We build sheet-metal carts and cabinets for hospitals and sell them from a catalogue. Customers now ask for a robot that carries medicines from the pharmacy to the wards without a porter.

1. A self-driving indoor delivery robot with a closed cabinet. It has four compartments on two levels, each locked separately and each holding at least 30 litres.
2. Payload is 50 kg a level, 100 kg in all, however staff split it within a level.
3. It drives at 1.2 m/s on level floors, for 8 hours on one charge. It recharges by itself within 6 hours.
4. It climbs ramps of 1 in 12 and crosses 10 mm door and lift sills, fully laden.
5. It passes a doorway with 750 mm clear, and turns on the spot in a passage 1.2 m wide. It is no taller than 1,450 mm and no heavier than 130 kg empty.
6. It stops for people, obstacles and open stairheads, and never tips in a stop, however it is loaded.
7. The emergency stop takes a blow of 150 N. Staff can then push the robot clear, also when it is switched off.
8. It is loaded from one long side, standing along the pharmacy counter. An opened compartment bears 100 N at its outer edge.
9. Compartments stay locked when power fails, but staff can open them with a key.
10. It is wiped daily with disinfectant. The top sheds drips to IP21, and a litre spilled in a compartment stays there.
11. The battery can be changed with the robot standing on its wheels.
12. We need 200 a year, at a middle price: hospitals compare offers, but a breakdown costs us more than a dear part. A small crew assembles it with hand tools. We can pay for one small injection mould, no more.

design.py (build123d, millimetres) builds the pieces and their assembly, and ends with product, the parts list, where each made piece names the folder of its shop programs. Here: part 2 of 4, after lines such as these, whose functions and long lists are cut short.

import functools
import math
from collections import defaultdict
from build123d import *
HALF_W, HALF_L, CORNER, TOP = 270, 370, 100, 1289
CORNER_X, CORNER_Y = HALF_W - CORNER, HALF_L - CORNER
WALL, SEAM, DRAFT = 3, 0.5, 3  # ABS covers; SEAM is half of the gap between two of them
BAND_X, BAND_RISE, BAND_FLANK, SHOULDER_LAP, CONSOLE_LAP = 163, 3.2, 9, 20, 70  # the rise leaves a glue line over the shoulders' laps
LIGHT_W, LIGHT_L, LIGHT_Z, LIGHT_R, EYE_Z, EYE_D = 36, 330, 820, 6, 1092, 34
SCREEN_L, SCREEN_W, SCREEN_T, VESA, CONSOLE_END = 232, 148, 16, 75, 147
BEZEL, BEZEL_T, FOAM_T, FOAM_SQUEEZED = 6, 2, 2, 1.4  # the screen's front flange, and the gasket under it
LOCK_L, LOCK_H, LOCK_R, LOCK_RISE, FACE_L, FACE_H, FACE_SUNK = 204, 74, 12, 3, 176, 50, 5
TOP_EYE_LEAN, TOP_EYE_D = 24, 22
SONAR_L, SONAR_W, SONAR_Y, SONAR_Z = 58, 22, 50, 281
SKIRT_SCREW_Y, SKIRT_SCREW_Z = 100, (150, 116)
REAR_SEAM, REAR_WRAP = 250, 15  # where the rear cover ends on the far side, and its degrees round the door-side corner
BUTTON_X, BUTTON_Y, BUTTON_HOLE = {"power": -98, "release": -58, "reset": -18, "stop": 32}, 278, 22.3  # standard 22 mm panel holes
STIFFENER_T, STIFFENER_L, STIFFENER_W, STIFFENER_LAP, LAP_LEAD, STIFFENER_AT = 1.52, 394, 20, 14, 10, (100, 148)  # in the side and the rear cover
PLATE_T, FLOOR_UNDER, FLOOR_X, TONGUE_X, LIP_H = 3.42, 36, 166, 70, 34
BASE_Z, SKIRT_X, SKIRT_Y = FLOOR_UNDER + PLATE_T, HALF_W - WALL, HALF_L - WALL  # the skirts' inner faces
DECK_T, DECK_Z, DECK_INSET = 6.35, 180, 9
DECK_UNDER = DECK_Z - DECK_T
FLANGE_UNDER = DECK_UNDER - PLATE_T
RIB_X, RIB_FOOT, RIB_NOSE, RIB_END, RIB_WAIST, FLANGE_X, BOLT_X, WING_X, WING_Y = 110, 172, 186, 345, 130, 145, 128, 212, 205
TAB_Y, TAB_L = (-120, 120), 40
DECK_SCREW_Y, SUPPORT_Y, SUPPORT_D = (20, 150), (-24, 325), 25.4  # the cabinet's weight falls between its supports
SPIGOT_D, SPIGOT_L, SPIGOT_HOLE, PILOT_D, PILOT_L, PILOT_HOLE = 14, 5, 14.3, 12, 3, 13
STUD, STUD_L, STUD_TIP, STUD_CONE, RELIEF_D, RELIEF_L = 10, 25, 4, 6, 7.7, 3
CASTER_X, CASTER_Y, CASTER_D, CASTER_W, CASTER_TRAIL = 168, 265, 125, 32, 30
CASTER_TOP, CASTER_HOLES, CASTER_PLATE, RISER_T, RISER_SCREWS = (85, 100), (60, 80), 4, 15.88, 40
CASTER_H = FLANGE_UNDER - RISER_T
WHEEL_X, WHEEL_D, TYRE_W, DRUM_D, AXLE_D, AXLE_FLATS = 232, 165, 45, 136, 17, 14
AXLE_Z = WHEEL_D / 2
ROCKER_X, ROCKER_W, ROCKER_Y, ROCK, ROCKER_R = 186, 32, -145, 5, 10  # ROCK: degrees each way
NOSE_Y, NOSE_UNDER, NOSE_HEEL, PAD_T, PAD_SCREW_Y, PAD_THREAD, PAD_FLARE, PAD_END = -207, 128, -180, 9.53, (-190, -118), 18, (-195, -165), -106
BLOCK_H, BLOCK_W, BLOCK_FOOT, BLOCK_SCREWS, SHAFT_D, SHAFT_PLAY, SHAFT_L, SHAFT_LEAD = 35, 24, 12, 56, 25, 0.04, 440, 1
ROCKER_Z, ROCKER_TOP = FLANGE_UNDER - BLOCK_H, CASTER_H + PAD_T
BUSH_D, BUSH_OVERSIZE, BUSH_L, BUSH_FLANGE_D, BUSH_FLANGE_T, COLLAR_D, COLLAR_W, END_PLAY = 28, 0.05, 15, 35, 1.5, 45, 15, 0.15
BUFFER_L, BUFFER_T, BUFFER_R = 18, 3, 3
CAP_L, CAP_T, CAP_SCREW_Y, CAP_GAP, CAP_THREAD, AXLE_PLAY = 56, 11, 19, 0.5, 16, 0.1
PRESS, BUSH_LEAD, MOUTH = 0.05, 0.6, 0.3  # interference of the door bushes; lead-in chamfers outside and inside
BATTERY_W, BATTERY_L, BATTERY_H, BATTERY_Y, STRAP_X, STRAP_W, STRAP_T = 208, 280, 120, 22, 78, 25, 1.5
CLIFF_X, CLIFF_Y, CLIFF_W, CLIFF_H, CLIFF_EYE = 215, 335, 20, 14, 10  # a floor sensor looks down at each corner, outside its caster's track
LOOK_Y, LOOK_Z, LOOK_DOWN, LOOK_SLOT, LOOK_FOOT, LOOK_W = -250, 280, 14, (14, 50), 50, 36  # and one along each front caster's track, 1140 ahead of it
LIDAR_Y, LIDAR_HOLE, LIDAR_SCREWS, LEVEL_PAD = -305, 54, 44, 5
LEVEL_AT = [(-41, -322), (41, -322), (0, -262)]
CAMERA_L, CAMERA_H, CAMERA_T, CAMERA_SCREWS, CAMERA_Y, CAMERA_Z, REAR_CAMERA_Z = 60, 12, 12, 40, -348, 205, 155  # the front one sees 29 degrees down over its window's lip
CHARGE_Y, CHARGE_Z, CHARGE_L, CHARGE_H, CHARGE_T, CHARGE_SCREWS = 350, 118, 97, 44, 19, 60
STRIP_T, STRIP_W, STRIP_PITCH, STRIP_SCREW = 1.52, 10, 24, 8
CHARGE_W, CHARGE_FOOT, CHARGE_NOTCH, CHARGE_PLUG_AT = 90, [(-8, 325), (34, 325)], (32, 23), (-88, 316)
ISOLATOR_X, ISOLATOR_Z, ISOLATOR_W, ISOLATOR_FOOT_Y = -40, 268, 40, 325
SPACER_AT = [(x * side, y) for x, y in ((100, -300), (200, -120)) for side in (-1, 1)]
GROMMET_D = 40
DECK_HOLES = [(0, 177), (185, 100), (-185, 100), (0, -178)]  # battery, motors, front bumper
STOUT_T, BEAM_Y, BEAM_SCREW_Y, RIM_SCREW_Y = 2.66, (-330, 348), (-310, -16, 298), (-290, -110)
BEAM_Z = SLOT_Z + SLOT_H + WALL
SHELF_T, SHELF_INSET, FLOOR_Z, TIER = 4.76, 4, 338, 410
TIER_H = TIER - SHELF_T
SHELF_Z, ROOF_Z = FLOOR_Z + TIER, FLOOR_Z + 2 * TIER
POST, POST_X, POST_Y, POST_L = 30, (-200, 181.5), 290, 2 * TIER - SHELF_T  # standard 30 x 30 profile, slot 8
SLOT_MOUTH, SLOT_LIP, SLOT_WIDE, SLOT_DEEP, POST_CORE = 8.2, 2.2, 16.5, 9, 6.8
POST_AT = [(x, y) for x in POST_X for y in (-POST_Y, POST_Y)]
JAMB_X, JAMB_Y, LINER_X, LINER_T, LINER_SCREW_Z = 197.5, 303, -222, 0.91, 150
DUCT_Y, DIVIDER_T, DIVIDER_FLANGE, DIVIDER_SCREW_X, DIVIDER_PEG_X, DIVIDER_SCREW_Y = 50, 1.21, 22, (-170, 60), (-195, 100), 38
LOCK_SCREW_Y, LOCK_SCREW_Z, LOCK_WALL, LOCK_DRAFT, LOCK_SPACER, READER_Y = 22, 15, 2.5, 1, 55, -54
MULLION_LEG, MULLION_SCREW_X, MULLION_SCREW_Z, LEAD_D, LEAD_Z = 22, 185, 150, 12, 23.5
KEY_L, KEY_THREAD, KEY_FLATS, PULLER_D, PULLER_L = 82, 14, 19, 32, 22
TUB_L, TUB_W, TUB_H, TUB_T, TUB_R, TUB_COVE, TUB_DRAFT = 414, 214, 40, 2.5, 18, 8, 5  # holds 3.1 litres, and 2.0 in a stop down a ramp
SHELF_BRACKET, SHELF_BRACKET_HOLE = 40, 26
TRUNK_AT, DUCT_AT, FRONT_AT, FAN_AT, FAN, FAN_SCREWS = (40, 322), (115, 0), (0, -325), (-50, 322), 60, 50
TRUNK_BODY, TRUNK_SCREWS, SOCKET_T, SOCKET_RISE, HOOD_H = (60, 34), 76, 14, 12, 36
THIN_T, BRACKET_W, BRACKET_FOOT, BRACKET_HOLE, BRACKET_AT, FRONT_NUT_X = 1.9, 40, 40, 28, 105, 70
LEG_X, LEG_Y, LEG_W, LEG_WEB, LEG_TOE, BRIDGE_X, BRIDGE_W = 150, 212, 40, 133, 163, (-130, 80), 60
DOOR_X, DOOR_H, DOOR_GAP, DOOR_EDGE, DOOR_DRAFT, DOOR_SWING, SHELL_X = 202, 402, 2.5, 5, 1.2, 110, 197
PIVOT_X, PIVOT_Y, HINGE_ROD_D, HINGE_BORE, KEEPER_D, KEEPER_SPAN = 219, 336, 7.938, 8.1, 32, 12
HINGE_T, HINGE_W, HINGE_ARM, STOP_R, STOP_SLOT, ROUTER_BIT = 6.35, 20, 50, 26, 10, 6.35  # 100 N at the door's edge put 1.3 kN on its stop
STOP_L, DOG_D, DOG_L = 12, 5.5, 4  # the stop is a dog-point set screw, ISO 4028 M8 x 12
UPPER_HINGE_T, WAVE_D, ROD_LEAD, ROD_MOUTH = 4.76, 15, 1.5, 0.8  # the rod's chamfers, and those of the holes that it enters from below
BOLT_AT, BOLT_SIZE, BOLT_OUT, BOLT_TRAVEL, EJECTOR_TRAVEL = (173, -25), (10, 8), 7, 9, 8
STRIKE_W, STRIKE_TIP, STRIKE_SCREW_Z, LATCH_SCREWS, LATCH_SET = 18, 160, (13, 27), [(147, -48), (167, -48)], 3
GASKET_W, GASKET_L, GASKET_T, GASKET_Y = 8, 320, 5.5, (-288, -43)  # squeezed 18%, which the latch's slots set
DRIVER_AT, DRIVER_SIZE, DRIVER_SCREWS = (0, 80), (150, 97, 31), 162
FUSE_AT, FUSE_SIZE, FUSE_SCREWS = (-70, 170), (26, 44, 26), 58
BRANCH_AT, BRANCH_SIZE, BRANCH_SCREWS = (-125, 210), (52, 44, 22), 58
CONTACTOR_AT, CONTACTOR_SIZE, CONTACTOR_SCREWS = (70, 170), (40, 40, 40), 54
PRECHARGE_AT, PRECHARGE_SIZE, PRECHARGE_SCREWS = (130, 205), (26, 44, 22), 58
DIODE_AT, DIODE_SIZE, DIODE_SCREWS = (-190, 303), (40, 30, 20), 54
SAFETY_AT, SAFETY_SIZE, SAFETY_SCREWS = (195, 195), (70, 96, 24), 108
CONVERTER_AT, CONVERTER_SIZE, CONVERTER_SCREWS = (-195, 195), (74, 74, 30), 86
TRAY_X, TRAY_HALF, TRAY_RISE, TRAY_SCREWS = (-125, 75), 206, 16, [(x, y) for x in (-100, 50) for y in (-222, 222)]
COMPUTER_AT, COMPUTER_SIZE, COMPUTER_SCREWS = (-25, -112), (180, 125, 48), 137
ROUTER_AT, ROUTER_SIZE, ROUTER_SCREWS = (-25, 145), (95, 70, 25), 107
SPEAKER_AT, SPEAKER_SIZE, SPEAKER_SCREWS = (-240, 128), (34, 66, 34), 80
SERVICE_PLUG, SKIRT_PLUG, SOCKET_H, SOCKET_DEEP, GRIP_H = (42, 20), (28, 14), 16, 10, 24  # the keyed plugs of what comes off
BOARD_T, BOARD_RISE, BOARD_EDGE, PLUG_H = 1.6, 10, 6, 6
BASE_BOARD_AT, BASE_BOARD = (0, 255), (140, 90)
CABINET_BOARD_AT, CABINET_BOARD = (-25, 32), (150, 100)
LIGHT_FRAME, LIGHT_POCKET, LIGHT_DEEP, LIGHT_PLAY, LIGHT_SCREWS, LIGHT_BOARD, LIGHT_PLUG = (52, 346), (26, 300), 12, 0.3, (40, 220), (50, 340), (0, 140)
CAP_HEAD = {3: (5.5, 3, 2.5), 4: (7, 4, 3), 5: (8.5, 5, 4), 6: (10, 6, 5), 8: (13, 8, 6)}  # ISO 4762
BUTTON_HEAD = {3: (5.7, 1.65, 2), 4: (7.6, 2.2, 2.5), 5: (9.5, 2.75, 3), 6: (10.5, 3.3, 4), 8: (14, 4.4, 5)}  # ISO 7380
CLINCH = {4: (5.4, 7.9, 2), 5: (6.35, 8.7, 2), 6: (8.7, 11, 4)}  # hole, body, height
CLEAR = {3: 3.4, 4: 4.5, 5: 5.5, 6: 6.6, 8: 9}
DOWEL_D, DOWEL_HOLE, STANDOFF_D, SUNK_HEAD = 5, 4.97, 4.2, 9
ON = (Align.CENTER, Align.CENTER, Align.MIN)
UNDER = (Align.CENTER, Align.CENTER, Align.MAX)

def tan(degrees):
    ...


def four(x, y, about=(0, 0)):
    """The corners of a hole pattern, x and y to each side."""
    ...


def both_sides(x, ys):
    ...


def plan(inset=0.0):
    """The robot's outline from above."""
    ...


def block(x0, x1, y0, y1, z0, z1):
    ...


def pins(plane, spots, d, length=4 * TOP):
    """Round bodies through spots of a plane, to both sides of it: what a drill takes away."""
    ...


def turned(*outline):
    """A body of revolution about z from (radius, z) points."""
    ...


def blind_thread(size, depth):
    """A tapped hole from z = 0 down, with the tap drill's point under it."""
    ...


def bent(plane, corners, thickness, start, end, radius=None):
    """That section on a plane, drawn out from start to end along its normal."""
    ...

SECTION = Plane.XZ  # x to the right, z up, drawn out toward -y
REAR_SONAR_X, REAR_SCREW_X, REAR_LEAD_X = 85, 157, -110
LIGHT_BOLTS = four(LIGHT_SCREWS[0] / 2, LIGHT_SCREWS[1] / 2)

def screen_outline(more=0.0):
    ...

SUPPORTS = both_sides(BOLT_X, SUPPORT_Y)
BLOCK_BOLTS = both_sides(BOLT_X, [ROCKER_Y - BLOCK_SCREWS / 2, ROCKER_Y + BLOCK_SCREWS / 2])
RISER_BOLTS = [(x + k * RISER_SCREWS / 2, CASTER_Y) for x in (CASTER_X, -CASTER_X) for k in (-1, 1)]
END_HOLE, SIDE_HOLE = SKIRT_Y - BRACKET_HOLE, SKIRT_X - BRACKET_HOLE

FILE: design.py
@functools.cache
def make_chassis_rib():
    """Stands on the floor by two tabs. Its top flange carries the deck, and at the rear widens to a wing over the caster."""
    web, top = RIB_X - PLATE_T, Plane.XY.offset(DECK_UNDER)
    with BuildPart() as rib:
        add(bent(SECTION, [(FLANGE_X, DECK_UNDER), (web, DECK_UNDER), (web, RIB_WAIST)], PLATE_T, -RIB_END, RIB_NOSE, 4.5))
        add(block(web, RIB_X, -RIB_FOOT, RIB_FOOT, BASE_Z, RIB_WAIST))
        fillet(rib.edges().filter_by(Axis.X).sort_by_distance((RIB_X, RIB_FOOT, RIB_WAIST))[0], 12)
        add([block(web, RIB_X, y - TAB_L / 2, y + TAB_L / 2, FLOOR_UNDER + 0.5, BASE_Z) for y in TAB_Y])
        add(block(FLANGE_X, WING_X, WING_Y, RIB_END, FLANGE_UNDER, DECK_UNDER))
        fillet(rib.edges().filter_by(Axis.Z).group_by(Axis.X)[-1], 25)
        for spots, d in ((SUPPORTS + RISER_BOLTS, CLEAR[8]), (BLOCK_BOLTS, CLEAR[6]), (both_sides(BOLT_X, DECK_SCREW_Y), CLINCH[6][0])):
            add(pins(top, spots, d, 20), mode=Mode.SUBTRACT)
        add(pins(Plane.YZ, [(ROCKER_Y, ROCKER_Z)], SHAFT_D + 3), mode=Mode.SUBTRACT)
    return rib.part


def make_mirrored_chassis_rib():
    with BuildPart() as rib:
        add(mirror(make_chassis_rib(), Plane.YZ, mode=Mode.PRIVATE))
    return rib.part


def ears(at, span, along):
    """The two screws of a unit."""
    return [(at[0] + k * span / 2, at[1]) if along == "x" else (at[0], at[1] + k * span / 2) for k in (-1, 1)]


def board_holes(size, at=(0, 0)):
    return four(size[0] / 2 - BOARD_EDGE, size[1] / 2 - BOARD_EDGE, at)


UNIT_SCREWS = [*ears(DRIVER_AT, DRIVER_SCREWS, "x"), *ears(FUSE_AT, FUSE_SCREWS, "y"), *ears(BRANCH_AT, BRANCH_SCREWS, "y"), *ears(SAFETY_AT, SAFETY_SCREWS, "y"),
               *ears(CONVERTER_AT, CONVERTER_SCREWS, "y"), *ears(CONTACTOR_AT, CONTACTOR_SCREWS, "y"), *ears(PRECHARGE_AT, PRECHARGE_SCREWS, "y"), *ears(DIODE_AT, DIODE_SCREWS, "x")]
CLIFF_AT, ISOLATOR_FOOT = four(CLIFF_X, CLIFF_Y), ears((ISOLATOR_X, ISOLATOR_FOOT_Y), ISOLATOR_W / 2, "x")
SKIRT_BRACKET_SCREWS = both_sides(SIDE_HOLE - THIN_T, [SKIRT_SCREW_Y]) + both_sides(REAR_SCREW_X, [END_HOLE])
# How far from the pivot a rocker's top meets its buffers at the end of its swing
BUFFER_REACH = (DECK_UNDER - BUFFER_T - ROCKER_Z - (ROCKER_TOP - ROCKER_Z) / math.cos(math.radians(ROCK))) / tan(ROCK)


def plate(outline, thickness, holes, sunk=()):
    """A flat plate under z = 0; holes: spots by diameter; sunk: spots for countersunk M4 screws."""
    with BuildPart() as flat:
        with BuildSketch():
            add(outline)
            for d, spots in holes:
                with Locations(*spots):
                    Circle(d / 2, mode=Mode.SUBTRACT)
        extrude(amount=-thickness)
        for spot in sunk:
            with Locations(spot):
                CounterSinkHole(CLEAR[4] / 2, SUNK_HEAD / 2, counter_sink_angle=90)
    return flat.part


def make_deck():
    near, far = ROCKER_Y - BUFFER_REACH - 3, -CASTER_Y - CASTER_TOP[1] / 2 - 8
    with BuildSketch() as outline:
        add(plan(DECK_INSET))
        with Locations(*both_sides(HALF_W, [0])):  # room for the drive wheels to rise
            RectangleRounded(2 * (HALF_W - WHEEL_X + TYRE_W / 2 + 4), 90, 8, mode=Mode.SUBTRACT)
        with Locations(*both_sides(CASTER_X, [(near + far) / 2])):  # and for the front casters' pads
            RectangleRounded(CASTER_TOP[0] + 10, near - far, 8, mode=Mode.SUBTRACT)
        with Locations((CHARGE_PLUG_AT[0], HALF_L - DECK_INSET)):  # open, so that the charge bracket's leads come away with it
            RectangleRounded(CHARGE_NOTCH[0], 2 * CHARGE_NOTCH[1], 8, mode=Mode.SUBTRACT)
    return plate(outline.sketch, DECK_T, [
        (GROMMET_D, DECK_HOLES), (SPIGOT_HOLE, SUPPORTS), (CLIFF_EYE, CLIFF_AT), (CLEAR[8], RISER_BOLTS), (CLEAR[6], both_sides(BOLT_X, DECK_SCREW_Y) + BLOCK_BOLTS),
        (CLEAR[4], CHARGE_FOOT + LEVEL_AT), (5, SKIRT_BRACKET_SCREWS), (4, UNIT_SCREWS + SPACER_AT + ISOLATOR_FOOT), (3, board_holes(BASE_BOARD, BASE_BOARD_AT))])


SUPPORT_L, SUPPORT_THREAD = BEAM_Z - DECK_Z, 22


def make_support():
    """Its spigot stands in the deck. The pointed stud finds the beam's hole as the cabinet comes down, and the pilot under it centres the beam."""
    r, spigot, pilot, neck, top = SUPPORT_D / 2, SPIGOT_D / 2, PILOT_D / 2, SUPPORT_L + PILOT_L, SUPPORT_L + STUD_L
    with BuildPart() as post:
        add(turned((0, -SPIGOT_L), (spigot - 0.5, -SPIGOT_L), (spigot, 0.5 - SPIGOT_L), (spigot, 0), (r - 0.5, 0), (r, 0.5), (r, SUPPORT_L - 0.5), (r - 0.5, SUPPORT_L),
                   (pilot, SUPPORT_L), (pilot, neck - 1), (pilot - 1, neck), (RELIEF_D / 2, neck), (RELIEF_D / 2, neck + RELIEF_L),
                   (STUD / 2, neck + RELIEF_L), (STUD / 2, top - STUD_CONE), (STUD_TIP / 2, top), (0, top)))
        with Locations(Pos(0, 0, -SPIGOT_L) * Rot(180, 0, 0)):
            add(blind_thread(8, SUPPORT_THREAD), mode=Mode.SUBTRACT)
    return post.part


HEEL_Z, AXLE_SEAT = AXLE_Z - AXLE_FLATS / 2 + CAP_GAP, AXLE_Z + AXLE_FLATS / 2  # the rocker's underside at the axle; the axle's upper flat


def rocker_outline():
    """From the side (y, z): the heel over the axle, the crest under the rear buffer, and the nose with the pad's seat."""
    heel, crest, step = CAP_L / 2 + 6, ROCKER_Y + BUFFER_REACH + 10, PAD_END + 8
    soft = [(heel, AXLE_SEAT + 16), (crest, ROCKER_TOP), (step + 2 * PAD_T, ROCKER_TOP), (step, CASTER_H)]
    belly = [(NOSE_HEEL, NOSE_UNDER), (ROCKER_Y - BUSH_D / 2, ROCKER_Z - 26), (-heel, HEEL_Z)]
    sharp = [(NOSE_Y, CASTER_H), (NOSE_Y, NOSE_UNDER), (heel, HEEL_Z)]
    with BuildSketch() as outline:
        Polygon(*soft, *sharp[:2], *belly, sharp[2], align=None)
        for corners, radius in ((soft + belly, ROCKER_R), (sharp, 3)):
            fillet([outline.vertices().sort_by_distance((*corner, 0))[0] for corner in corners], radius)
    return outline.sketch


def make_rocker():
    """Alike on both sides; x = 0 is its middle. The axle's flats are squeezed into the slot, which takes the motor's torque."""
    with BuildPart() as rocker:
        extrude(Plane.YZ * rocker_outline(), amount=ROCKER_W / 2, both=True)
        add(pins(Plane.YZ, [(ROCKER_Y, ROCKER_Z)], BUSH_D), mode=Mode.SUBTRACT)
        chamfer([e for e in rocker.edges().filter_by(GeomType.CIRCLE) if e.radius == BUSH_D / 2], BUSH_LEAD)
        Box(ROCKER_W, AXLE_D + AXLE_PLAY, AXLE_SEAT, align=ON, mode=Mode.SUBTRACT)
        with Locations(*[Pos(0, y, HEEL_Z) * Rot(180, 0, 0) for y in (-CAP_SCREW_Y, CAP_SCREW_Y)]):
            add(blind_thread(8, CAP_THREAD), mode=Mode.SUBTRACT)
        with Locations(*[(0, y, CASTER_H) for y in PAD_SCREW_Y]):
            add(blind_thread(8, PAD_THREAD), mode=Mode.SUBTRACT)
    return rocker.part


def caster_bolts(about=(0, 0)):
    return four(CASTER_HOLES[0] / 2, CASTER_HOLES[1] / 2, about)


def make_caster_pad():
    """Screwed onto the rocker's nose, with the front caster under it; x = 0 is the rocker's middle. The right one lies upside down."""
    x, half, neck = CASTER_X - ROCKER_X, CASTER_TOP[0] / 2, ROCKER_W / 2
    front, (rear, flare) = -CASTER_Y - CASTER_TOP[1] / 2, PAD_FLARE
    with BuildSketch() as outline:
        Polygon((x - half, front), (x + half, front), (x + half, rear), (neck, flare), (neck, PAD_END), (-neck, PAD_END), (-neck, flare), (x - half, rear), align=None)
        fillet(outline.vertices(), 6)
    return plate(outline.sketch, PAD_T, [(8, caster_bolts((x, -CASTER_Y))), (CLEAR[8], [(0, y) for y in PAD_SCREW_Y])])


def make_caster_riser():
    """Lies between a rear caster and the rib's wing."""
    with BuildSketch() as outline:
        RectangleRounded(*CASTER_TOP, 8)
    return plate(outline.sketch, RISER_T, [(8, caster_bolts() + both_sides(RISER_SCREWS / 2, [0]))])


def make_rocker_buffer():
    with BuildPart() as buffer:
        with BuildSketch():
            RectangleRounded(ROCKER_W, BUFFER_L, BUFFER_R)
        extrude(amount=BUFFER_T)
    return buffer.part


def make_axle_cap():
    with BuildPart() as cap:
        with BuildSketch():
            RectangleRounded(ROCKER_W, CAP_L, 3)
            with Locations((0, CAP_SCREW_Y), (0, -CAP_SCREW_Y)):
                Circle(CLEAR[8] / 2, mode=Mode.SUBTRACT)
        extrude(amount=-CAP_T)
    return cap.part


def ring(outer, inner, height):
    with BuildPart() as part:
        with BuildSketch():
            Circle(outer / 2)
            Circle(inner / 2, mode=Mode.SUBTRACT)
        extrude(amount=height)
    return part.part


def make_levelling_pad():
    return ring(16, 5, LEVEL_PAD)


LIDAR_PLATE = DECK_Z + LEVEL_PAD
LIDAR_BOLTS = four(LIDAR_SCREWS / 2, LIDAR_SCREWS / 2, (0, LIDAR_Y))
CAMERA_BOLTS = (-CAMERA_SCREWS / 2, CAMERA_SCREWS / 2)


def make_lidar_bracket():
    """Levelled on rubber pads by three screws from under the deck; its flange carries the front depth camera."""
    with BuildPart() as bracket:
        add(bent(Plane.YZ, [(CAMERA_Y, CAMERA_Z + CAMERA_H / 2), (CAMERA_Y, LIDAR_PLATE), (LEVEL_AT[2][1] + 12, LIDAR_PLATE)], THIN_T, -50, 50))
        fillet(bracket.edges().filter_by(Axis.Z).group_by(Axis.Y)[-1], 20)
        add(pins(Plane.XY, LEVEL_AT, CLINCH[4][0]) + pins(Plane.XY, LIDAR_BOLTS, CLEAR[3]) + pins(SECTION, [(x, CAMERA_Z) for x in CAMERA_BOLTS], CLEAR[3]), mode=Mode.SUBTRACT)
    return bracket.part


def make_charge_bracket():
    """Hangs under the deck with the charging block and the docking camera. Its foot backs the rear bumper against the floor's tongue."""
    foot, knee = SKIRT_Y - SEAM, CHARGE_Z - CHARGE_H / 2 - 4
    with BuildPart() as bracket:
        add(bent(Plane.YZ, [(foot, FLOOR_UNDER), (foot, knee), (CHARGE_Y, knee), (CHARGE_Y, DECK_UNDER), (CHARGE_FOOT[0][1] - 12, DECK_UNDER)], STOUT_T, -CHARGE_W / 2, CHARGE_W / 2))
        add(pins(Plane.XY, CHARGE_FOOT, CLINCH[4][0]), mode=Mode.SUBTRACT)
        add(pins(SECTION, both_sides(CHARGE_SCREWS / 2, [CHARGE_Z]), CLEAR[4]) + pins(SECTION, [(x, REAR_CAMERA_Z) for x in CAMERA_BOLTS], CLEAR[3]), mode=Mode.SUBTRACT)
    return bracket.part


def make_isolator_bracket():
    """Stands on the deck, so that the isolator and its heavy leads stay out of the battery's way."""
    corners = [(ISOLATOR_FOOT_Y - 12, DECK_Z), (CHARGE_Y, DECK_Z), (CHARGE_Y, ISOLATOR_Z + ISOLATOR_W / 2)]
    with BuildPart() as bracket:
        add(bent(Plane.YZ, corners, STOUT_T, ISOLATOR_X - ISOLATOR_W / 2, ISOLATOR_X + ISOLATOR_W / 2))
        fillet(bracket.edges().filter_by(Axis.Y).group_by(Axis.Z)[-1], 8)
        add(pins(Plane.XY, ISOLATOR_FOOT, CLEAR[4]) + pins(SECTION, [(ISOLATOR_X, ISOLATOR_Z)], BUTTON_HOLE), mode=Mode.SUBTRACT)
    return bracket.part


STRIP_Z = (-STRIP_PITCH / 2, STRIP_PITCH / 2)


def make_charge_block():
    """The strips wrap round its ends, where their screws are the terminals; y = 0 is its back."""
    with BuildPart() as insulator:
        Box(CHARGE_L, CHARGE_T, CHARGE_H, align=(Align.CENTER, Align.MIN, Align.CENTER))
        fillet(insulator.edges().filter_by(Axis.Z).group_by(Axis.Y)[-1], 2)
        add(block(-22, 22, 0, CHARGE_T - 4, 4 - CHARGE_H / 2, CHARGE_H / 2 - 4), mode=Mode.SUBTRACT)
        add(pins(SECTION, both_sides(CHARGE_SCREWS / 2, [0]), 5, 22), mode=Mode.SUBTRACT)  # for M4 heat-set inserts
        for side in (1, -1):
            add(pins(Plane.YZ.offset(side * CHARGE_L / 2), [(STRIP_SCREW, z) for z in STRIP_Z], 5, 22), mode=Mode.SUBTRACT)
    return insulator.part


def make_charge_strip():
    x, y = CHARGE_L / 2 + STRIP_T, CHARGE_T + STRIP_T
    with BuildPart() as strip:
        add(bent(Plane.XY, [(x, 2), (x, y), (-x, y), (-x, 2)], STRIP_T, -STRIP_W / 2, STRIP_W / 2))
        add(pins(Plane.YZ, [(STRIP_SCREW, 0)], CLEAR[4]), mode=Mode.SUBTRACT)
    return strip.part


# ---------------------------------------------------------------- Cabinet frame
def make_beam():
    """Carries the cabinet forward over the lidar slot; x = 0 is its line of bolts. It opens outward, where a spanner reaches the supports' nuts."""
    web, tip, top = RIB_X - PLATE_T - BOLT_X, FLANGE_X - BOLT_X, FLOOR_Z - SHELF_T
    upper, lower = Plane.XY.offset(top), Plane.XY.offset(BEAM_Z)
    with BuildPart() as beam:
        add(bent(SECTION, [(tip, top), (web, top), (web, BEAM_Z), (tip, BEAM_Z)], PLATE_T, -BEAM_Y[1], -BEAM_Y[0], 4.5))
        add(pins(upper, [(0, y) for y in BEAM_SCREW_Y], CLINCH[6][0], 20), mode=Mode.SUBTRACT)
        add(pins(lower, [(0, y) for y in RIM_SCREW_Y], CLINCH[4][0], 20) + pins(lower, [(0, y) for y in SUPPORT_Y], PILOT_HOLE, 20), mode=Mode.SUBTRACT)
    return beam.part


def make_mirrored_beam():
    with BuildPart() as beam:
        add(mirror(make_beam(), Plane.YZ, mode=Mode.PRIVATE))
    return beam.part


LOOK_PLANE = Plane((0, LOOK_Y, LOOK_Z), x_dir=(1, 0, 0), z_dir=(0, 1, tan(LOOK_DOWN)))  # a forward floor sensor's face; it looks along -z
LOOK_KNEE = LOOK_Y - (FLOOR_Z - SHELF_T - THIN_T - LOOK_Z) * tan(LOOK_DOWN)
LOOK_SCREWS = ears((0, LOOK_KNEE + LOOK_FOOT - 8), LOOK_W / 2, "x")


def make_sensor_bracket():
    """Hangs under the cabinet's floor, inside the rim, and aims a floor sensor ahead."""
    under, low = FLOOR_Z - SHELF_T - THIN_T, CLIFF_W / 2 + 1
    with BuildPart() as bracket:
        add(bent(Plane.YZ, [(LOOK_Y + low * tan(LOOK_DOWN), LOOK_Z - low), (LOOK_KNEE, under), (LOOK_KNEE + LOOK_FOOT, under)], THIN_T, -LOOK_W / 2, LOOK_W / 2))
        add(pins(Plane.XY, LOOK_SCREWS, CLEAR[4]) + pins(LOOK_PLANE, [(0, 0)], CLIFF_EYE), mode=Mode.SUBTRACT)
    return bracket.part


def post_section():
    half, inner = POST / 2, POST / 2 - SLOT_DEEP
    knee = inner + SLOT_WIDE / 2 - 3.85
    side = [(half, SLOT_MOUTH / 2), (half - SLOT_LIP, SLOT_MOUTH / 2), (half - SLOT_LIP, SLOT_WIDE / 2), (knee, SLOT_WIDE / 2), (inner, 3.85)]
    with BuildSketch() as section:
        RectangleRounded(POST, POST, 2)
        with PolarLocations(0, 4):
            Polygon(*side, *[(x, -y) for x, y in side[::-1]], align=None, mode=Mode.SUBTRACT)
        Circle(POST_CORE / 2, mode=Mode.SUBTRACT)
    return section.sketch


POST_THREAD = 22


def make_post():
    with BuildPart() as post:
        extrude(post_section(), amount=POST_L)
        for z in (0, POST_L):
            add(pins(Plane.XY.offset(z), [(0, 0)], 8, 2 * POST_THREAD), mode=Mode.SUBTRACT)
    return post.part


def make_shelf_bracket():
    with BuildPart() as bracket:
        add(bent(SECTION, [(0, SHELF_BRACKET), (0, 0), (SHELF_BRACKET, 0)], PLATE_T, -13, 13, 4.5))
        add(pins(Plane.XY, [(SHELF_BRACKET_HOLE, 0)], CLINCH[5][0]) + pins(Plane.YZ, [(0, SHELF_BRACKET_HOLE)], CLEAR[5]), mode=Mode.SUBTRACT)
    return bracket.part


PIVOTS = [(PIVOT_X, -PIVOT_Y), (PIVOT_X, PIVOT_Y)]
KEEPER_SCREWS = [(x - KEEPER_SPAN, y) for x, y in PIVOTS]
DIVIDER_SCREWS = [(x, y) for x in DIVIDER_SCREW_X for y in (-DIVIDER_SCREW_Y, DIVIDER_SCREW_Y)]
DIVIDER_PEGS = [(x, y) for x in DIVIDER_PEG_X for y in (-DIVIDER_SCREW_Y, DIVIDER_SCREW_Y)]
SHELF_SCREWS = [(x - math.copysign(POST / 2 + SHELF_BRACKET_HOLE, x), y) for x, y in POST_AT]
FRONT_PEGS, REAR_PEGS = both_sides(BRACKET_AT, [-END_HOLE - BAND_RISE]), both_sides(BRACKET_AT, [END_HOLE])
FRONT_NUTS = both_sides(FRONT_NUT_X, [-END_HOLE - BAND_RISE])  # in the roof, clear of the console shoulder's lap
SIDE_MIDDLE = (REAR_SEAM - CORNER_Y) / 2
SIDE_PEGS = [(-SIDE_HOLE, SIDE_MIDDLE + side * y) for y in (2 * BRACKET_AT, STIFFENER_AT[0] - 45) for side in (-1, 1)]  # one beside each stiffener
MIDDLE_PEGS = [(-SIDE_HOLE, 0), REAR_PEGS[1]]
LEGS = four(LEG_X, LEG_Y)
TRUNK_BOLTS = ears(TRUNK_AT, TRUNK_SCREWS, "x")
FAN_BOLTS, SPEAKER_BOLTS = four(FAN_SCREWS / 2, FAN_SCREWS / 2, FAN_AT), ears(SPEAKER_AT, SPEAKER_SCREWS, "y")
LOOK_BOLTS = [(side * CASTER_X + x, y) for side in (1, -1) for x, y in LOOK_SCREWS]


def shelf_plate(outline, holes, sunk=()):
    """One of the cabinet's three plates; the hinge rods' holes are countersunk from below."""
    with BuildPart() as shelf:
        add(plate(outline, SHELF_T, holes, sunk))
        with Locations(*[Pos(*pivot, -SHELF_T) * Rot(180, 0, 0) for pivot in PIVOTS]):
            CounterSinkHole(HINGE_BORE / 2, HINGE_BORE / 2 + ROD_MOUTH, counter_sink_angle=90)
    return shelf.part


def stopped_outline():
    """A shelf's outline with the two curved slots that end the swing of the doors over it."""
    spare = math.degrees((STOP_SLOT - DOG_D) / 2 / STOP_R)
    with BuildSketch() as outline:
        add(plan(SHELF_INSET))
        for side, pivot in zip((1, -1), PIVOTS):
            arc = CenterArc(pivot, STOP_R, side * (180 - DOOR_SWING + spare), side * (DOOR_SWING + 2), mode=Mode.PRIVATE)
            SlotArc(arc, STOP_SLOT, mode=Mode.SUBTRACT)
    return outline.sketch


def make_cabinet_floor():
    with BuildSketch() as outline:
        add(stopped_outline())
        with Locations(TRUNK_AT):
            RectangleRounded(TRUNK_BODY[0] + 0.6, TRUNK_BODY[1] + 0.6, 4, mode=Mode.SUBTRACT)
    return shelf_plate(outline.sketch, [
        (CLEAR[8], POST_AT), (CLEAR[6], both_sides(BOLT_X, BEAM_SCREW_Y)), (CLEAR[4], TRUNK_BOLTS),
        (DOWEL_HOLE, FRONT_PEGS + REAR_PEGS + SIDE_PEGS + DIVIDER_PEGS), (4, KEEPER_SCREWS + LOOK_BOLTS)])


def make_middle_shelf():
    with BuildSketch() as outline:
        add(stopped_outline())
        with Locations(*POST_AT):
            RectangleRounded(POST + 0.6, POST + 0.6, 2, mode=Mode.SUBTRACT)
        with Locations((JAMB_X - DIVIDER_T - 1, 0)):
            Rectangle(HALF_W, LOCK_L + 2, align=(Align.MIN, Align.CENTER), mode=Mode.SUBTRACT)
            RectangleRounded(2 * (PULLER_L + 4), PULLER_D + 6, 5, mode=Mode.SUBTRACT)
    return shelf_plate(outline.sketch, [
        (GROMMET_D, [TRUNK_AT, DUCT_AT]), (CLEAR[5], SHELF_SCREWS), (DOWEL_HOLE, MIDDLE_PEGS + DIVIDER_PEGS)], sunk=DIVIDER_SCREWS)


def make_roof():
    with BuildSketch() as outline:
        add(plan(SHELF_INSET))
        with Locations(*[(x, math.copysign(HALF_L - SHELF_INSET, y)) for x, y in FRONT_NUTS + REAR_PEGS]):  # room for the cover brackets' legs
            Rectangle(BRACKET_W + 4, 10, mode=Mode.SUBTRACT)
        with Locations(*[(SHELF_INSET - HALF_W, y) for _, y in SIDE_PEGS]):
            Rectangle(8, BRACKET_W + 4, mode=Mode.SUBTRACT)
    return shelf_plate(outline.sketch, [
        (GROMMET_D, [TRUNK_AT, DUCT_AT, FRONT_AT]), (FAN - 4, [FAN_AT]), (CLEAR[8], POST_AT), (CLEAR[6], LEGS), (CLEAR[4], DIVIDER_SCREWS),
        (CLINCH[5][0], FRONT_NUTS + REAR_PEGS + SIDE_PEGS), (4, FAN_BOLTS + SPEAKER_BOLTS + TRAY_SCREWS + KEEPER_SCREWS)])


LINER_Y = POST_Y - POST / 2 - LINER_T
LINER_SCREWS = [(x, z) for x in POST_X for z in (-LINER_SCREW_Z, LINER_SCREW_Z)]


def make_liner():
    """The three walls of one tier; its edges turn out over the posts as door jambs."""
    back, high = LINER_X + LINER_T, TIER_H / 2 - 0.3
    corners = [(JAMB_X, -JAMB_Y), (JAMB_X, -LINER_Y), (back, -LINER_Y), (back, LINER_Y), (JAMB_X, LINER_Y), (JAMB_X, JAMB_Y)]
    with BuildPart() as liner:
        add(bent(Plane.XY, corners, LINER_T, -high, high, 1))
        add(pins(SECTION, LINER_SCREWS, CLEAR[5]), mode=Mode.SUBTRACT)
    return liner.part


@functools.cache
def tub_body(inset):
    """The spill tray upside down: its floor's underside is z = 0."""
    below, less = TUB_H + 12, inset - 12 * tan(TUB_DRAFT)
    with BuildPart() as body:
        with BuildSketch(Plane.XY.offset(-below)):
            RectangleRounded(TUB_L - 2 * less, TUB_W - 2 * less, TUB_R - less)
        extrude(amount=below - inset, taper=TUB_DRAFT)
        fillet(body.edges().group_by(Axis.Z)[-1], TUB_COVE - inset)
    return body.part


def make_spill_tray():
    """Lines a compartment's floor without a seam, and lifts out to be washed."""
    with BuildPart() as tub:
        add(tub_body(0))
        add(tub_body(TUB_T), mode=Mode.SUBTRACT)
        split(bisect_by=Plane.XY.offset(-TUB_H))
    return tub.part

MULLION_SCREWS = [(MULLION_SCREW_X, z) for z in (-MULLION_SCREW_Z, MULLION_SCREW_Z)]
MULLION_Y = DUCT_Y + DIVIDER_T


def make_divider():
    """One wall of the latch duct; the latch is set to the door in its two slots."""
    high, tip = TIER_H / 2, DIVIDER_FLANGE - DUCT_Y
    with BuildPart() as divider:
        add(bent(Plane.YZ, [(tip, high), (-DUCT_Y, high), (-DUCT_Y, -high), (tip, -high)], DIVIDER_T, LINER_X + LINER_T + 0.5, JAMB_X - 4))
        add(pins(Plane.XY, [p for p in DIVIDER_SCREWS + DIVIDER_PEGS if p[1] < 0], CLINCH[4][0]) + pins(SECTION, MULLION_SCREWS, CLINCH[4][0]), mode=Mode.SUBTRACT)
        with BuildSketch(SECTION), Locations(*LATCH_SCREWS):
            SlotCenterToCenter(LATCH_SET, CLEAR[4])
        extrude(amount=DUCT_Y, mode=Mode.SUBTRACT)
    return divider.part


def key_outline(more=0.0):
    """The standard double-D of a 22 mm lock barrel, which keeps it from turning."""
    with BuildSketch() as outline:
        Circle(BARREL / 2 + more)
        Rectangle(KEY_FLATS + 2 * more, 2 * BARREL, mode=Mode.INTERSECT)
    return outline.sketch


def make_mullion():
    """Closes the duct of both tiers, and comes off with the lock housing to free the latches; z = 0 is the middle shelf."""
    leg, high, tiers = JAMB_X - MULLION_LEG, TIER_H / 2 - 1, (-TIER / 2, TIER / 2)
    with BuildPart() as mullion:
        add(block(JAMB_X - DIVIDER_T, JAMB_X, 4 - MULLION_Y, MULLION_Y - 4, -TIER / 2, TIER / 2))
        for middle in tiers:
            add(bent(Plane.XY, [(leg, -MULLION_Y), (JAMB_X, -MULLION_Y), (JAMB_X, MULLION_Y), (leg, MULLION_Y)], DIVIDER_T, middle - high, middle + high))
            add(pins(SECTION, [(x, middle + z) for x, z in MULLION_SCREWS], CLEAR[4]), mode=Mode.SUBTRACT)
        with BuildSketch(Plane.YZ):
            with Locations(*[(0, middle) for middle in tiers]), PolarLocations(0, 2):
                with Locations((BOLT_AT[1] + 3, THIN_T / 2)):  # the strike's way in
                    RectangleRounded(STRIKE_W + 10, 8, 2)
                with Locations(*[(BOLT_AT[1], z) for z in STRIKE_SCREW_Z]):  # room for its screws' heads
                    Circle(BUTTON_HEAD[4][0] / 2 + 1.7)
            with Locations(*four(LOCK_SCREW_Y, LOCK_SCREW_Z)):
                Circle(CLINCH[4][0] / 2)
            with Locations((0, LEAD_Z)):
                Circle(LEAD_D / 2)
            add(key_outline(0.15))
        extrude(amount=HALF_W, mode=Mode.SUBTRACT)
    return mullion.part


TRAY_TOP = ROOF_Z + TRAY_RISE
TRAY_NUTS = ears(COMPUTER_AT, COMPUTER_SCREWS, "y") + ears(ROUTER_AT, ROUTER_SCREWS, "x")


def make_electronics_tray():
    foot, under = TRAY_SCREWS[1][1] + 9, TRAY_TOP - THIN_T
    corners = [(-foot, ROOF_Z), (-TRAY_HALF, ROOF_Z), (-TRAY_HALF, under), (TRAY_HALF, under), (TRAY_HALF, ROOF_Z), (foot, ROOF_Z)]
    with BuildPart() as tray:
        add(bent(Plane.YZ, corners, THIN_T, *TRAY_X))
        add(pins(Plane.XY, TRAY_SCREWS, CLEAR[4]) + pins(Plane.XY, TRAY_NUTS, CLINCH[4][0]), mode=Mode.SUBTRACT)
        add(pins(Plane.XY, board_holes(CABINET_BOARD, CABINET_BOARD_AT), STANDOFF_D), mode=Mode.SUBTRACT)
    return tray.part


def board(size, holes):
    with BuildPart() as bare:
        with BuildSketch():
            Rectangle(*size)
            with Locations(*holes):
                Circle(3.2 / 2, mode=Mode.SUBTRACT)
        extrude(amount=BOARD_T)
    return bare.part


def make_base_board():
    return board(BASE_BOARD, board_holes(BASE_BOARD))


def make_cabinet_board():
    return board(CABINET_BOARD, board_holes(CABINET_BOARD))


def make_light_board():
    return board(LIGHT_BOARD, LIGHT_BOLTS)


# ---------------------------------------------------------------- Bought units
# Hub motor: z runs outward along the axle from the wheel's middle.
AXLE_END, AXLE_SHOULDER, BEARING_Z = ROCKER_X - ROCKER_W / 2 - WHEEL_X, ROCKER_X + ROCKER_W / 2 - WHEEL_X, (-26, 12)
STACK_Z, STACK_L, STACK_R, YOKE_IN, YOKE_OUT, TEETH, TOOTH_W, AIR_GAP = -15, 28, 60, 43, 47, 27, 7, 0.5
STACK_END, BRAKE_SEAT = STACK_Z + STACK_L, 5  # the brake lies inside the stack's yoke, against the stator's web


def make_hub_stator():
    """Hollow axle with its flats, the wound 27-tooth stack of electrical steel and the encoder head."""
    r = AXLE_D / 2
    with BuildPart() as stator:
        add(turned((5, AXLE_END), (r, AXLE_END), (r, -16), (11, -16), (11, BRAKE_SEAT), (YOKE_IN, BRAKE_SEAT), (YOKE_IN, STACK_Z), (YOKE_OUT, STACK_Z), (YOKE_OUT, STACK_END), (YOKE_IN, STACK_END),
                   (YOKE_IN, 9), (22, 9), (22, 11), (11, 11), (11, 12), (r, 12), (r, 22), (0, 22), (0, 0), (5, 0)))
        with BuildSketch(Plane.XY.offset(STACK_Z)), PolarLocations(STACK_R, TEETH):
            Rectangle(STACK_R - YOKE_OUT + 1, TOOTH_W, align=(Align.MAX, Align.CENTER))
        extrude(amount=STACK_L)
        for side in (1, -1):
            add(block(*sorted((side * AXLE_FLATS / 2, side * AXLE_D)), -AXLE_D, AXLE_D, AXLE_END, AXLE_SHOULDER), mode=Mode.SUBTRACT)
    return stator.part


def make_hub_brake():
    """Magnet body and armature of the spring-applied brake; the lining is on the side cover."""
    return turned((11, -12), (20, -12), (20, -15), (42, -15), (42, BRAKE_SEAT), (11, BRAKE_SEAT))


def make_hub_drum():
    """Drum, magnet ring and outer wall with its bearing seat."""
    r, bore = DRUM_D / 2, STACK_R + AIR_GAP
    return turned((63, -20), (r, -20), (r, 23), (r - 4, 23), (r - 5, 22), (26, 22), (22, 26), (0, 26), (0, 23), (15, 23), (15, 22), (17.5, 22), (17.5, 12), (22, 12), (24, 18), (63, 18),
                  (63, STACK_END), (bore, STACK_END), (bore, STACK_Z), (63, STACK_Z))


def make_hub_cover():
    r = DRUM_D / 2
    with BuildPart() as cover:
        add(turned((10, -28), (22, -28), (26, -24), (r, -24), (r, -20), (42, -20), (42, -15.3), (26, -15.3), (26, -20), (22, -20), (22, -16), (17.5, -16), (17.5, -26), (15, -26), (15, -27), (10, -27)))
        with Locations((0, 0, -24)), PolarLocations(r - 5, 6):
            Cylinder(3.5, 1.5, align=UNDER)
    return cover.part


def make_tyre():
    r, half = WHEEL_D / 2, TYRE_W / 2
    with BuildPart() as tyre:
        with BuildSketch(Plane.XZ) as section:
            Polygon((DRUM_D / 2, -half), (r, -half), (r, half), (DRUM_D / 2, half), align=None)
            fillet(section.vertices().group_by(Axis.X)[-1], 7)
            with Locations((r, -8), (r, 8)):
                Rectangle(4, 2.5, mode=Mode.SUBTRACT)
        revolve(axis=Axis.Z)
    return tyre.part


def make_bearing_inner():
    return ring(22.8, AXLE_D, 10)


def make_bearing_outer():
    return ring(35, 23, 10)


RACE_H = 10


def make_caster_plate():
    with BuildPart() as top:
        with BuildSketch(Plane.XY.offset(CASTER_H)):
            RectangleRounded(*CASTER_TOP, 8)
            with Locations(*caster_bolts()):
                Circle(CLEAR[8] / 2, mode=Mode.SUBTRACT)
        extrude(amount=-CASTER_PLATE)
        with Locations((0, 0, CASTER_H - CASTER_PLATE)):
            Cylinder(33, RACE_H, align=UNDER)
    return top.part


def make_caster_fork():
    crown, axle, inside = CASTER_H - CASTER_PLATE - RACE_H - 0.1, (CASTER_TRAIL, CASTER_D / 2), CASTER_W / 2 + 3
    with BuildPart() as fork:
        with BuildSketch(Plane.YZ):
            Polygon((-27, crown - 3), (-27, crown - 18), (axle[0] - 12, axle[1] - 12), (axle[0] + 13, axle[1] - 10), (axle[0] + 13, axle[1] + 16), (27, crown - 3), align=None)
        extrude(amount=inside + 3, both=True)
        add(block(-inside, inside, -CASTER_D, CASTER_D, 0, crown), mode=Mode.SUBTRACT)
        with Locations((0, 0, crown)):
            Cylinder(36, 7, align=UNDER)
        add(pins(Plane.YZ, [axle], 12, 2 * inside + 8))
    return fork.part


def make_caster_wheel():
    r, half, hub = CASTER_D / 2, CASTER_W / 2, CASTER_W / 2 + 2.8
    side = [(6.05, hub), (16, hub), (16, 7), (r - 15, 7), (r - 15, half), (r, half)]
    with BuildPart() as wheel:
        add(turned(*side, *[(x, -z) for x, z in side[::-1]]))
        fillet([e for e in wheel.edges().filter_by(GeomType.CIRCLE) if e.radius == r], 7)
    return wheel.part


def make_rocker_shaft():
    """Runs across the robot through both ribs; the rockers turn on its ends."""
    with BuildPart() as shaft:
        Cylinder((SHAFT_D - SHAFT_PLAY) / 2, SHAFT_L)
        chamfer(shaft.edges().filter_by(GeomType.CIRCLE), SHAFT_LEAD)
    return shaft.part


SLIT, BLOCK_BODY, BLOCK_PINCH, COLLAR_PINCH, COLLAR_SEAT = 1.5, 38, 18.5, 17.5, 5  # a pinch screw lies so far from the shaft's axis


def make_shaft_block():
    """Hangs by its foot; z = 0 is the shaft's axis, which runs along x. A screw across the slit draws it shut."""
    jaw, pinch = BLOCK_PINCH + 6.5, [(0, -BLOCK_PINCH)]
    with BuildPart() as support:
        with BuildSketch(Plane.YZ):
            with Locations((0, BLOCK_H)):
                Rectangle(BLOCK_SCREWS + 14, BLOCK_FOOT, align=(Align.CENTER, Align.MAX))
                Rectangle(BLOCK_BODY, BLOCK_H + jaw, align=(Align.CENTER, Align.MAX))
            Circle((SHAFT_D - SHAFT_PLAY) / 2, mode=Mode.SUBTRACT)
            Rectangle(SLIT, jaw, align=(Align.CENTER, Align.MAX), mode=Mode.SUBTRACT)
        extrude(amount=BLOCK_W / 2, both=True)
        add(pins(SECTION, pinch, 6) + pins(SECTION.offset(BLOCK_BODY / 2), pinch, CLEAR[6], BLOCK_BODY), mode=Mode.SUBTRACT)
        add(pins(Plane.XY, ears((0, 0), BLOCK_SCREWS, "y"), 6), mode=Mode.SUBTRACT)
    return support.part


def make_shaft_collar():
    """Slit, and drawn shut on the shaft by its screw."""
    pinch = [(COLLAR_PINCH, 0)]
    with BuildPart() as collar:
        Cylinder(COLLAR_D / 2, COLLAR_W)
        Hole((SHAFT_D - SHAFT_PLAY) / 2)
        Box(COLLAR_D, SLIT, COLLAR_W, align=(Align.MIN, Align.CENTER, Align.CENTER), mode=Mode.SUBTRACT)
        add(pins(SECTION, pinch, 6), mode=Mode.SUBTRACT)
        for d, start in ((CLEAR[6], 0), (CAP_HEAD[6][0] + 0.5, COLLAR_SEAT)):
            add(pins(SECTION.offset(start + COLLAR_D / 2), pinch, d, COLLAR_D), mode=Mode.SUBTRACT)
    return collar.part


def make_rocker_bush():
    bore, seat, flange = SHAFT_D / 2 + 0.01, (BUSH_D + BUSH_OVERSIZE) / 2, BUSH_FLANGE_D / 2
    return turned((bore, -BUSH_L), (seat - BUSH_LEAD, -BUSH_L), (seat, BUSH_LEAD - BUSH_L), (seat, 0), (flange, 0), (flange, BUSH_FLANGE_T), (bore + BUSH_LEAD, BUSH_FLANGE_T),
                  (bore, BUSH_FLANGE_T - BUSH_LEAD))


BATTERY_SOCKET = (48, 15, 100)  # across, out, and its top above the pack's underside


def make_battery():
    """It slides out to the rear between the ribs, by its handle."""
    rear, (across, out, top) = BATTERY_L / 2, BATTERY_SOCKET
    with BuildPart() as pack:
        Box(BATTERY_W, BATTERY_L, BATTERY_H, align=ON)
        fillet(pack.edges().filter_by(Axis.Z), 8)
        add(block(-across / 2, across / 2, rear, rear + out, top - 25, top))
        with BuildSketch(Plane.XY.offset(30)), Locations((0, rear)):
            RectangleRounded(116, 84, 14)
            RectangleRounded(96, 64, 6, mode=Mode.SUBTRACT)
        extrude(amount=14)
    return pack.part


def make_battery_strap():
    """Lengthwise round the pack and under the chassis floor; its buckle faces the rear."""
    high = PLATE_T + BATTERY_H
    with BuildPart() as strap:
        with BuildSketch(Plane.YZ), Locations((0, high / 2)):
            RectangleRounded(BATTERY_L + 2 * STRAP_T, high + 2 * STRAP_T, STRAP_T)
            Rectangle(BATTERY_L, high, mode=Mode.SUBTRACT)
        extrude(amount=STRAP_W / 2, both=True)
        add(block(-16, 16, BATTERY_L / 2 + 0.5, BATTERY_L / 2 + 6, high / 2 - 20, high / 2 + 20))
    return strap.part


EAR_T = 3


def unit(size, span, along, sockets=(), fins=0):
    """A cased unit on two ears; sockets: (x, y, length, width) on its top."""
    with BuildPart() as case:
        with BuildSketch():
            RectangleRounded(*size[:2], 3)
        extrude(amount=size[2])
        with BuildSketch():
            SlotCenterToCenter(span, 13, rotation=0 if along == "x" else 90)
            with Locations(*ears((0, 0), span, along)):
                Circle(CLEAR[4] / 2, mode=Mode.SUBTRACT)
        extrude(amount=EAR_T)
        if fins:
            with Locations((0, 0, size[2])), GridLocations(size[0] / (fins + 1), 0, fins, 1):
                Box(size[0] / (fins + 1) / 2, size[1], 10, mode=Mode.SUBTRACT)
        for x, y, length, width in sockets:
            with Locations((x, y, size[2] - 6)):
                Box(length, width, PLUG_H + 6, align=ON)
    return case.part


def make_servo_driver():
    return unit(DRIVER_SIZE, DRIVER_SCREWS, "x", [(58, 0, 14, 60), (-58, 0, 14, 60), (0, 36, 70, 14)], 9)


def make_fuse_holder():
    return unit(FUSE_SIZE, FUSE_SCREWS, "y", [(0, -13, 12, 12), (0, 13, 12, 12)])


def make_fuse_block():
    return unit(BRANCH_SIZE, BRANCH_SCREWS, "y", [(x, y, 10, 10) for x in (-17, 0, 17) for y in (-13, 13)])


def make_contactor():
    return unit(CONTACTOR_SIZE, CONTACTOR_SCREWS, "y", [(-8, -11, 12, 12), (-8, 11, 12, 12), (12, 0, 8, 16)])


def make_precharge_relay():
    return unit(PRECHARGE_SIZE, PRECHARGE_SCREWS, "y", [(0, -13, 20, 10), (0, 13, 12, 10)])


def make_charge_diode():
    return unit(DIODE_SIZE, DIODE_SCREWS, "x", [(-12, 0, 10, 20), (12, 0, 10, 20)])


def make_safety_controller():
    return unit(SAFETY_SIZE, SAFETY_SCREWS, "y", [(0, -36, 60, 12), (0, 36, 60, 12)])


def trunk_flange(thickness, hole):
    """The flange under z = 0 that the trunk's socket and its plug share."""
    with BuildSketch() as outline:
        RectangleRounded(TRUNK_SCREWS + 14, TRUNK_BODY[1] + 8, 6)
    return plate(outline.sketch, thickness, [(hole, ears((0, 0), TRUNK_SCREWS, "x"))])


def make_trunk_socket():
    """Closes the cabinet floor's opening; z = 0 is the floor's underside."""
    with BuildPart() as socket:
        add(trunk_flange(SOCKET_T, 4))
        with BuildSketch():
            RectangleRounded(*TRUNK_BODY, 4)
        extrude(amount=SOCKET_RISE)
    return socket.part


def make_trunk_plug():
    with BuildPart() as plug:
        add(trunk_flange(EAR_T, CLEAR[4]))
        with BuildSketch():
            RectangleRounded(*TRUNK_BODY, 4)
        extrude(amount=-HOOD_H)
    return plug.part


def keyed_outline(size, play=0.0):
    """Where a socket and its plug mate; two cut corners let them go together one way only."""
    with BuildSketch() as outline:
        Rectangle(size[0] - 4 - 2 * play, size[1] - 4 - 2 * play)
        chamfer(outline.vertices().group_by(Axis.Y)[0], 3)
    return outline.sketch


def make_socket(size):
    """Its adhesive foot is z = 0."""
    with BuildPart() as socket:
        with BuildSketch():
            RectangleRounded(size[0] + 8, size[1] + 8, 3)
        extrude(amount=2)
        with BuildSketch():
            RectangleRounded(*size, 2)
        extrude(amount=SOCKET_H)
        extrude(Plane.XY.offset(SOCKET_H) * keyed_outline(size), amount=-SOCKET_DEEP, mode=Mode.SUBTRACT)
    return socket.part


def make_plug(size):
    with BuildPart() as plug:
        with BuildSketch(Plane.XY.offset(SOCKET_H)):
            RectangleRounded(*size, 2)
        extrude(amount=GRIP_H)
        extrude(Plane.XY.offset(SOCKET_H) * keyed_outline(size, 0.1), amount=SEAM - SOCKET_DEEP)
        add(block(-4, 4, size[1] / 2, size[1] / 2 + 3, SOCKET_H / 2, SOCKET_H + GRIP_H / 2))
    return plug.part


def make_converter():
    return unit(CONVERTER_SIZE, CONVERTER_SCREWS, "y", [(0, -26, 26, 12), (0, 26, 26, 12)], 7)


def make_computer():
    with BuildPart() as computer:
        add(unit(COMPUTER_SIZE, COMPUTER_SCREWS, "y", fins=15))
        with Locations((0, 0, 22)), GridLocations(0, 22, 1, 5):  # ports
            Box(COMPUTER_SIZE[0] + 2 * PLUG_H, 15, 10)
    return computer.part


def make_router():
    with BuildPart() as router:
        add(unit(ROUTER_SIZE, ROUTER_SCREWS, "x", [(-30, -22, 16, 14), (30, -22, 12, 12)]))
        with Locations((-30, 24, ROUTER_SIZE[2]), (30, 24, ROUTER_SIZE[2])):  # aerials
            Cylinder(4.5, 70, align=ON)
    return router.part


def make_fan():
    with BuildPart() as fan:
        with BuildSketch():
            RectangleRounded(FAN, FAN, 4)
            Circle(FAN / 2 - 2, mode=Mode.SUBTRACT)
            with Locations(*four(FAN_SCREWS / 2, FAN_SCREWS / 2)):
                Circle(CLEAR[4] / 2, mode=Mode.SUBTRACT)
        extrude(amount=15)
        Cylinder(12, 15, align=ON)
        with Locations((0, 0, 7.5)), PolarLocations(20, 7):
            Box(18, 12, 1, rotation=(40, 0, 0))
    return fan.part


def make_lidar():
    with BuildPart() as lidar:
        with BuildSketch():
            RectangleRounded(56, 56, 6)
        extrude(amount=22)
        add(turned((0, 22), (25, 22), (25, 38), (21, 40), (21, 62), (19, 66), (0, 66)))
        add(pins(Plane.XY, four(LIDAR_SCREWS / 2, LIDAR_SCREWS / 2), 3, 16), mode=Mode.SUBTRACT)
    return lidar.part


def make_depth_camera():
    with BuildPart() as camera:
        with BuildSketch():
            RectangleRounded(CAMERA_L, CAMERA_H, 4)
        extrude(amount=CAMERA_T)
        add(pins(Plane.XY.offset(CAMERA_T), [(x, 0) for x in (-20, 0, 20)], 7, 2) + pins(Plane.XY, [(x, 0) for x in CAMERA_BOLTS], 3, 16), mode=Mode.SUBTRACT)
    return camera.part


def make_cliff_sensor():
    """Measures the way to the floor along -z; its eye stands in a hole of the plate that it is stuck to."""
    with BuildPart() as sensor:
        with BuildSketch():
            RectangleRounded(CLIFF_W, CLIFF_W, 3)
        extrude(amount=CLIFF_H)
        Cylinder(CLIFF_EYE / 2 - 0.3, THIN_T, align=UNDER)
    return sensor.part


def make_sonar():
    with BuildPart() as sonar:
        with BuildSketch():
            RectangleRounded(SONAR_W + 8, SONAR_L + 8, 9)
        extrude(amount=1.2)
        with BuildSketch():
            RectangleRounded(SONAR_W - 0.4, SONAR_L - 0.4, 5)
        extrude(amount=-18)
        add(pins(Plane.XY.offset(1.2), [(0, -15), (0, 15)], 16, 1.6), mode=Mode.SUBTRACT)
    return sonar.part


def make_face_camera():
    r = EYE_D / 2 - 0.3
    return turned((0, -26), (15, -26), (15, -8), (r + 5, -8), (r + 5, -WALL), (r, -WALL), (r, 0), (r - 1, 1), (7, 1), (6, 0), (0, 1))


def make_top_camera():
    r = TOP_EYE_D / 2 - 0.05
    return turned((0, -24), (r, -24), (r, 0.3), (13, 0.3), (13, 4), (11, 6.5), (6, 8), (0, 8.5))


def make_touchscreen():
    with BuildPart() as screen:
        extrude(screen_outline(), amount=SCREEN_T)
        extrude(Plane.XY.offset(SCREEN_T) * screen_outline(BEZEL), amount=BEZEL_T)
        chamfer(screen.edges().group_by(Axis.Z)[-1], 1)
        with Locations((0, 0, SCREEN_T + BEZEL_T)):
            Box(217, 136, 0.6, mode=Mode.SUBTRACT)
        Box(30, 20, 2 * WALL, align=UNDER)
        add(pins(Plane.XY, four(VESA / 2, VESA / 2), 4, 18), mode=Mode.SUBTRACT)
    return screen.part


def make_speaker():
    """A closed box; its cone faces -x."""
    with BuildPart() as speaker:
        add(unit(SPEAKER_SIZE, SPEAKER_SCREWS, "y"))
        with BuildSketch(Plane.YZ.offset(-SPEAKER_SIZE[0] / 2)), Locations((0, SPEAKER_SIZE[2] / 2)):
            SlotOverall(SPEAKER_SIZE[1] - 8, SPEAKER_SIZE[2] - 8)
        extrude(amount=6, taper=45, mode=Mode.SUBTRACT)
    return speaker.part


def make_card_reader():
    with BuildPart() as reader:
        Box(52, 36, 8, align=UNDER)
    return reader.part


BARREL, BARREL_L, SWITCH_L, MUSHROOM_H, KNOB_H = 22, 12, 40, 24, 23


def panel_switch(*head):
    """A switch for a 22 mm panel hole, with this head on the panel's face."""
    r = BARREL / 2
    return turned((0, -SWITCH_L), (r - 1, -SWITCH_L), (r - 1, -BARREL_L), (r, -BARREL_L), (r, 0), *head)


def make_stop_button():
    return panel_switch((15, 0), (15, 6), (9, 6), (9, 12), (20, 12), (20, 18), (14, MUSHROOM_H - 1), (0, MUSHROOM_H))


def make_push_button():
    return panel_switch((13, 0), (13, 1.5), (11, 2.5), (9, 2.5), (9, 2), (0, 2))


def make_key_lock():
    """Its barrel reaches through the mullion, so that its head holds the lock face and the housing on."""
    r = BARREL / 2
    with BuildPart() as lock:
        add(turned((0, KEY_THREAD - KEY_L), (r, KEY_THREAD - KEY_L), (r, 0), (19, 0), (19, 4), (16, 6), (16, KNOB_H - 3), (14, KNOB_H), (0, KNOB_H)))
        extrude(Plane.XY.offset(-KEY_L) * key_outline(), amount=KEY_THREAD)
        with Locations((0, 0, KNOB_H)):
            Box(2, 10, 8, mode=Mode.SUBTRACT)
    return lock.part


def make_cable_puller():
    """Screws onto the lock's barrel as its nut. A turn of the key draws the release cables of all four latches, with or without power."""
    r = BARREL / 2
    return turned((r, 0), (PULLER_D / 2, 0), (PULLER_D / 2, PULLER_L), (0, PULLER_L), (0, KEY_THREAD - 2), (r, KEY_THREAD - 2))


def make_isolator():
    with BuildPart() as switch:
        add(panel_switch((15, 0), (15, 16), (0, 16)))
        with Locations((0, 0, 16)):
            Box(8, 26, 7, align=ON)
    return switch.part


def hexagon(across, height, bore=0.0):
    with BuildPart() as nut:
        with BuildSketch():
            RegularPolygon(across / 2, 6, major_radius=False)
            if bore:
                Circle(bore / 2, mode=Mode.SUBTRACT)
        extrude(amount=height)
    return nut.part


def make_panel_nut():
    return hexagon(26, 3, BARREL)


def make_latch():
    """Solenoid case, drawn where it sits on a front divider; the ejector's barrel rises behind the strike."""
    (x, y), wall = BOLT_AT, DIVIDER_T - DUCT_Y
    with BuildPart() as case:
        add(block(140, 192, wall, y + 7, -60, -4))
        add(block(140, STRIKE_TIP - 3, y - 7, y + 7, -4, 9))
        add(block(x - BOLT_SIZE[0] / 2 - 0.1, x + BOLT_SIZE[0] / 2 + 0.1, y - BOLT_SIZE[1] / 2 - 0.1, y + BOLT_SIZE[1] / 2 + 0.1, -20 - BOLT_TRAVEL, 0), mode=Mode.SUBTRACT)
        add(pins(Plane.YZ.offset(STRIKE_TIP), [(y, THIN_T / 2)], 6.1, 36) + pins(SECTION.offset(-wall), LATCH_SCREWS, 4, 18), mode=Mode.SUBTRACT)
    return case.part


def make_latch_bolt():
    (x, y), half = BOLT_AT, BOLT_SIZE[0] / 2
    with BuildPart() as bolt:
        with BuildSketch(SECTION.offset(-y)):
            Polygon((x - half, -20), (x + half, -20), (x + half, BOLT_OUT - 8), (x - half + 1, BOLT_OUT), (x - half, BOLT_OUT), align=None)
        extrude(amount=BOLT_SIZE[1] / 2, both=True)
    return bolt.part


def make_latch_ejector():
    with BuildPart() as plunger:
        add(pins(Plane.YZ.offset(STRIKE_TIP - 8.5), [(BOLT_AT[1], THIN_T / 2)], 6, 17))
    return plunger.part


def make_gasket():
    """A thin-walled hollow D that wipes clean, and presses so lightly that the latch can draw its bolt. It cushions the door's upright edges; the compartments are not airtight."""
    r = GASKET_W / 2
    with BuildPart() as strip:
        with BuildSketch(SECTION):
            with BuildLine():
                Polyline((-r, GASKET_T - r), (-r, 0), (r, 0), (r, GASKET_T - r))
                CenterArc((0, GASKET_T - r), r, 0, 180)
            make_face()
        extrude(amount=GASKET_L / 2, both=True)
    return strip.part


def make_grommet(grip, d=GROMMET_D):
    r = d / 2
    return turned((r - 3, 2), (r + 4, 2), (r + 4, 0), (r, 0), (r, -grip), (r + 0.7, -grip), (r - 1, -grip - 2), (r - 3, -grip - 2))


TRUNK_REACH, TRUNK_D, LEAD_REACH, MOTOR_LEAD_D, LEAD_TIE_X = TRUNK_AT[1] - POST_Y + POST / 2, 26, AXLE_Z - BASE_Z, 7, 153


def make_cable_tie(reach, bundle):
    """A self-adhesive stand-off, and its tie drawn up round a bundle that runs along y."""
    with BuildPart() as tie:
        Box(25, 25, 3, align=ON)
        with BuildSketch(SECTION):
            Rectangle(7, reach, align=(Align.CENTER, Align.MIN))
            with Locations((0, reach)):
                Circle(bundle / 2 + 1.5)
                Circle(bundle / 2, mode=Mode.SUBTRACT)
        extrude(amount=2.5, both=True)
    return tie.part
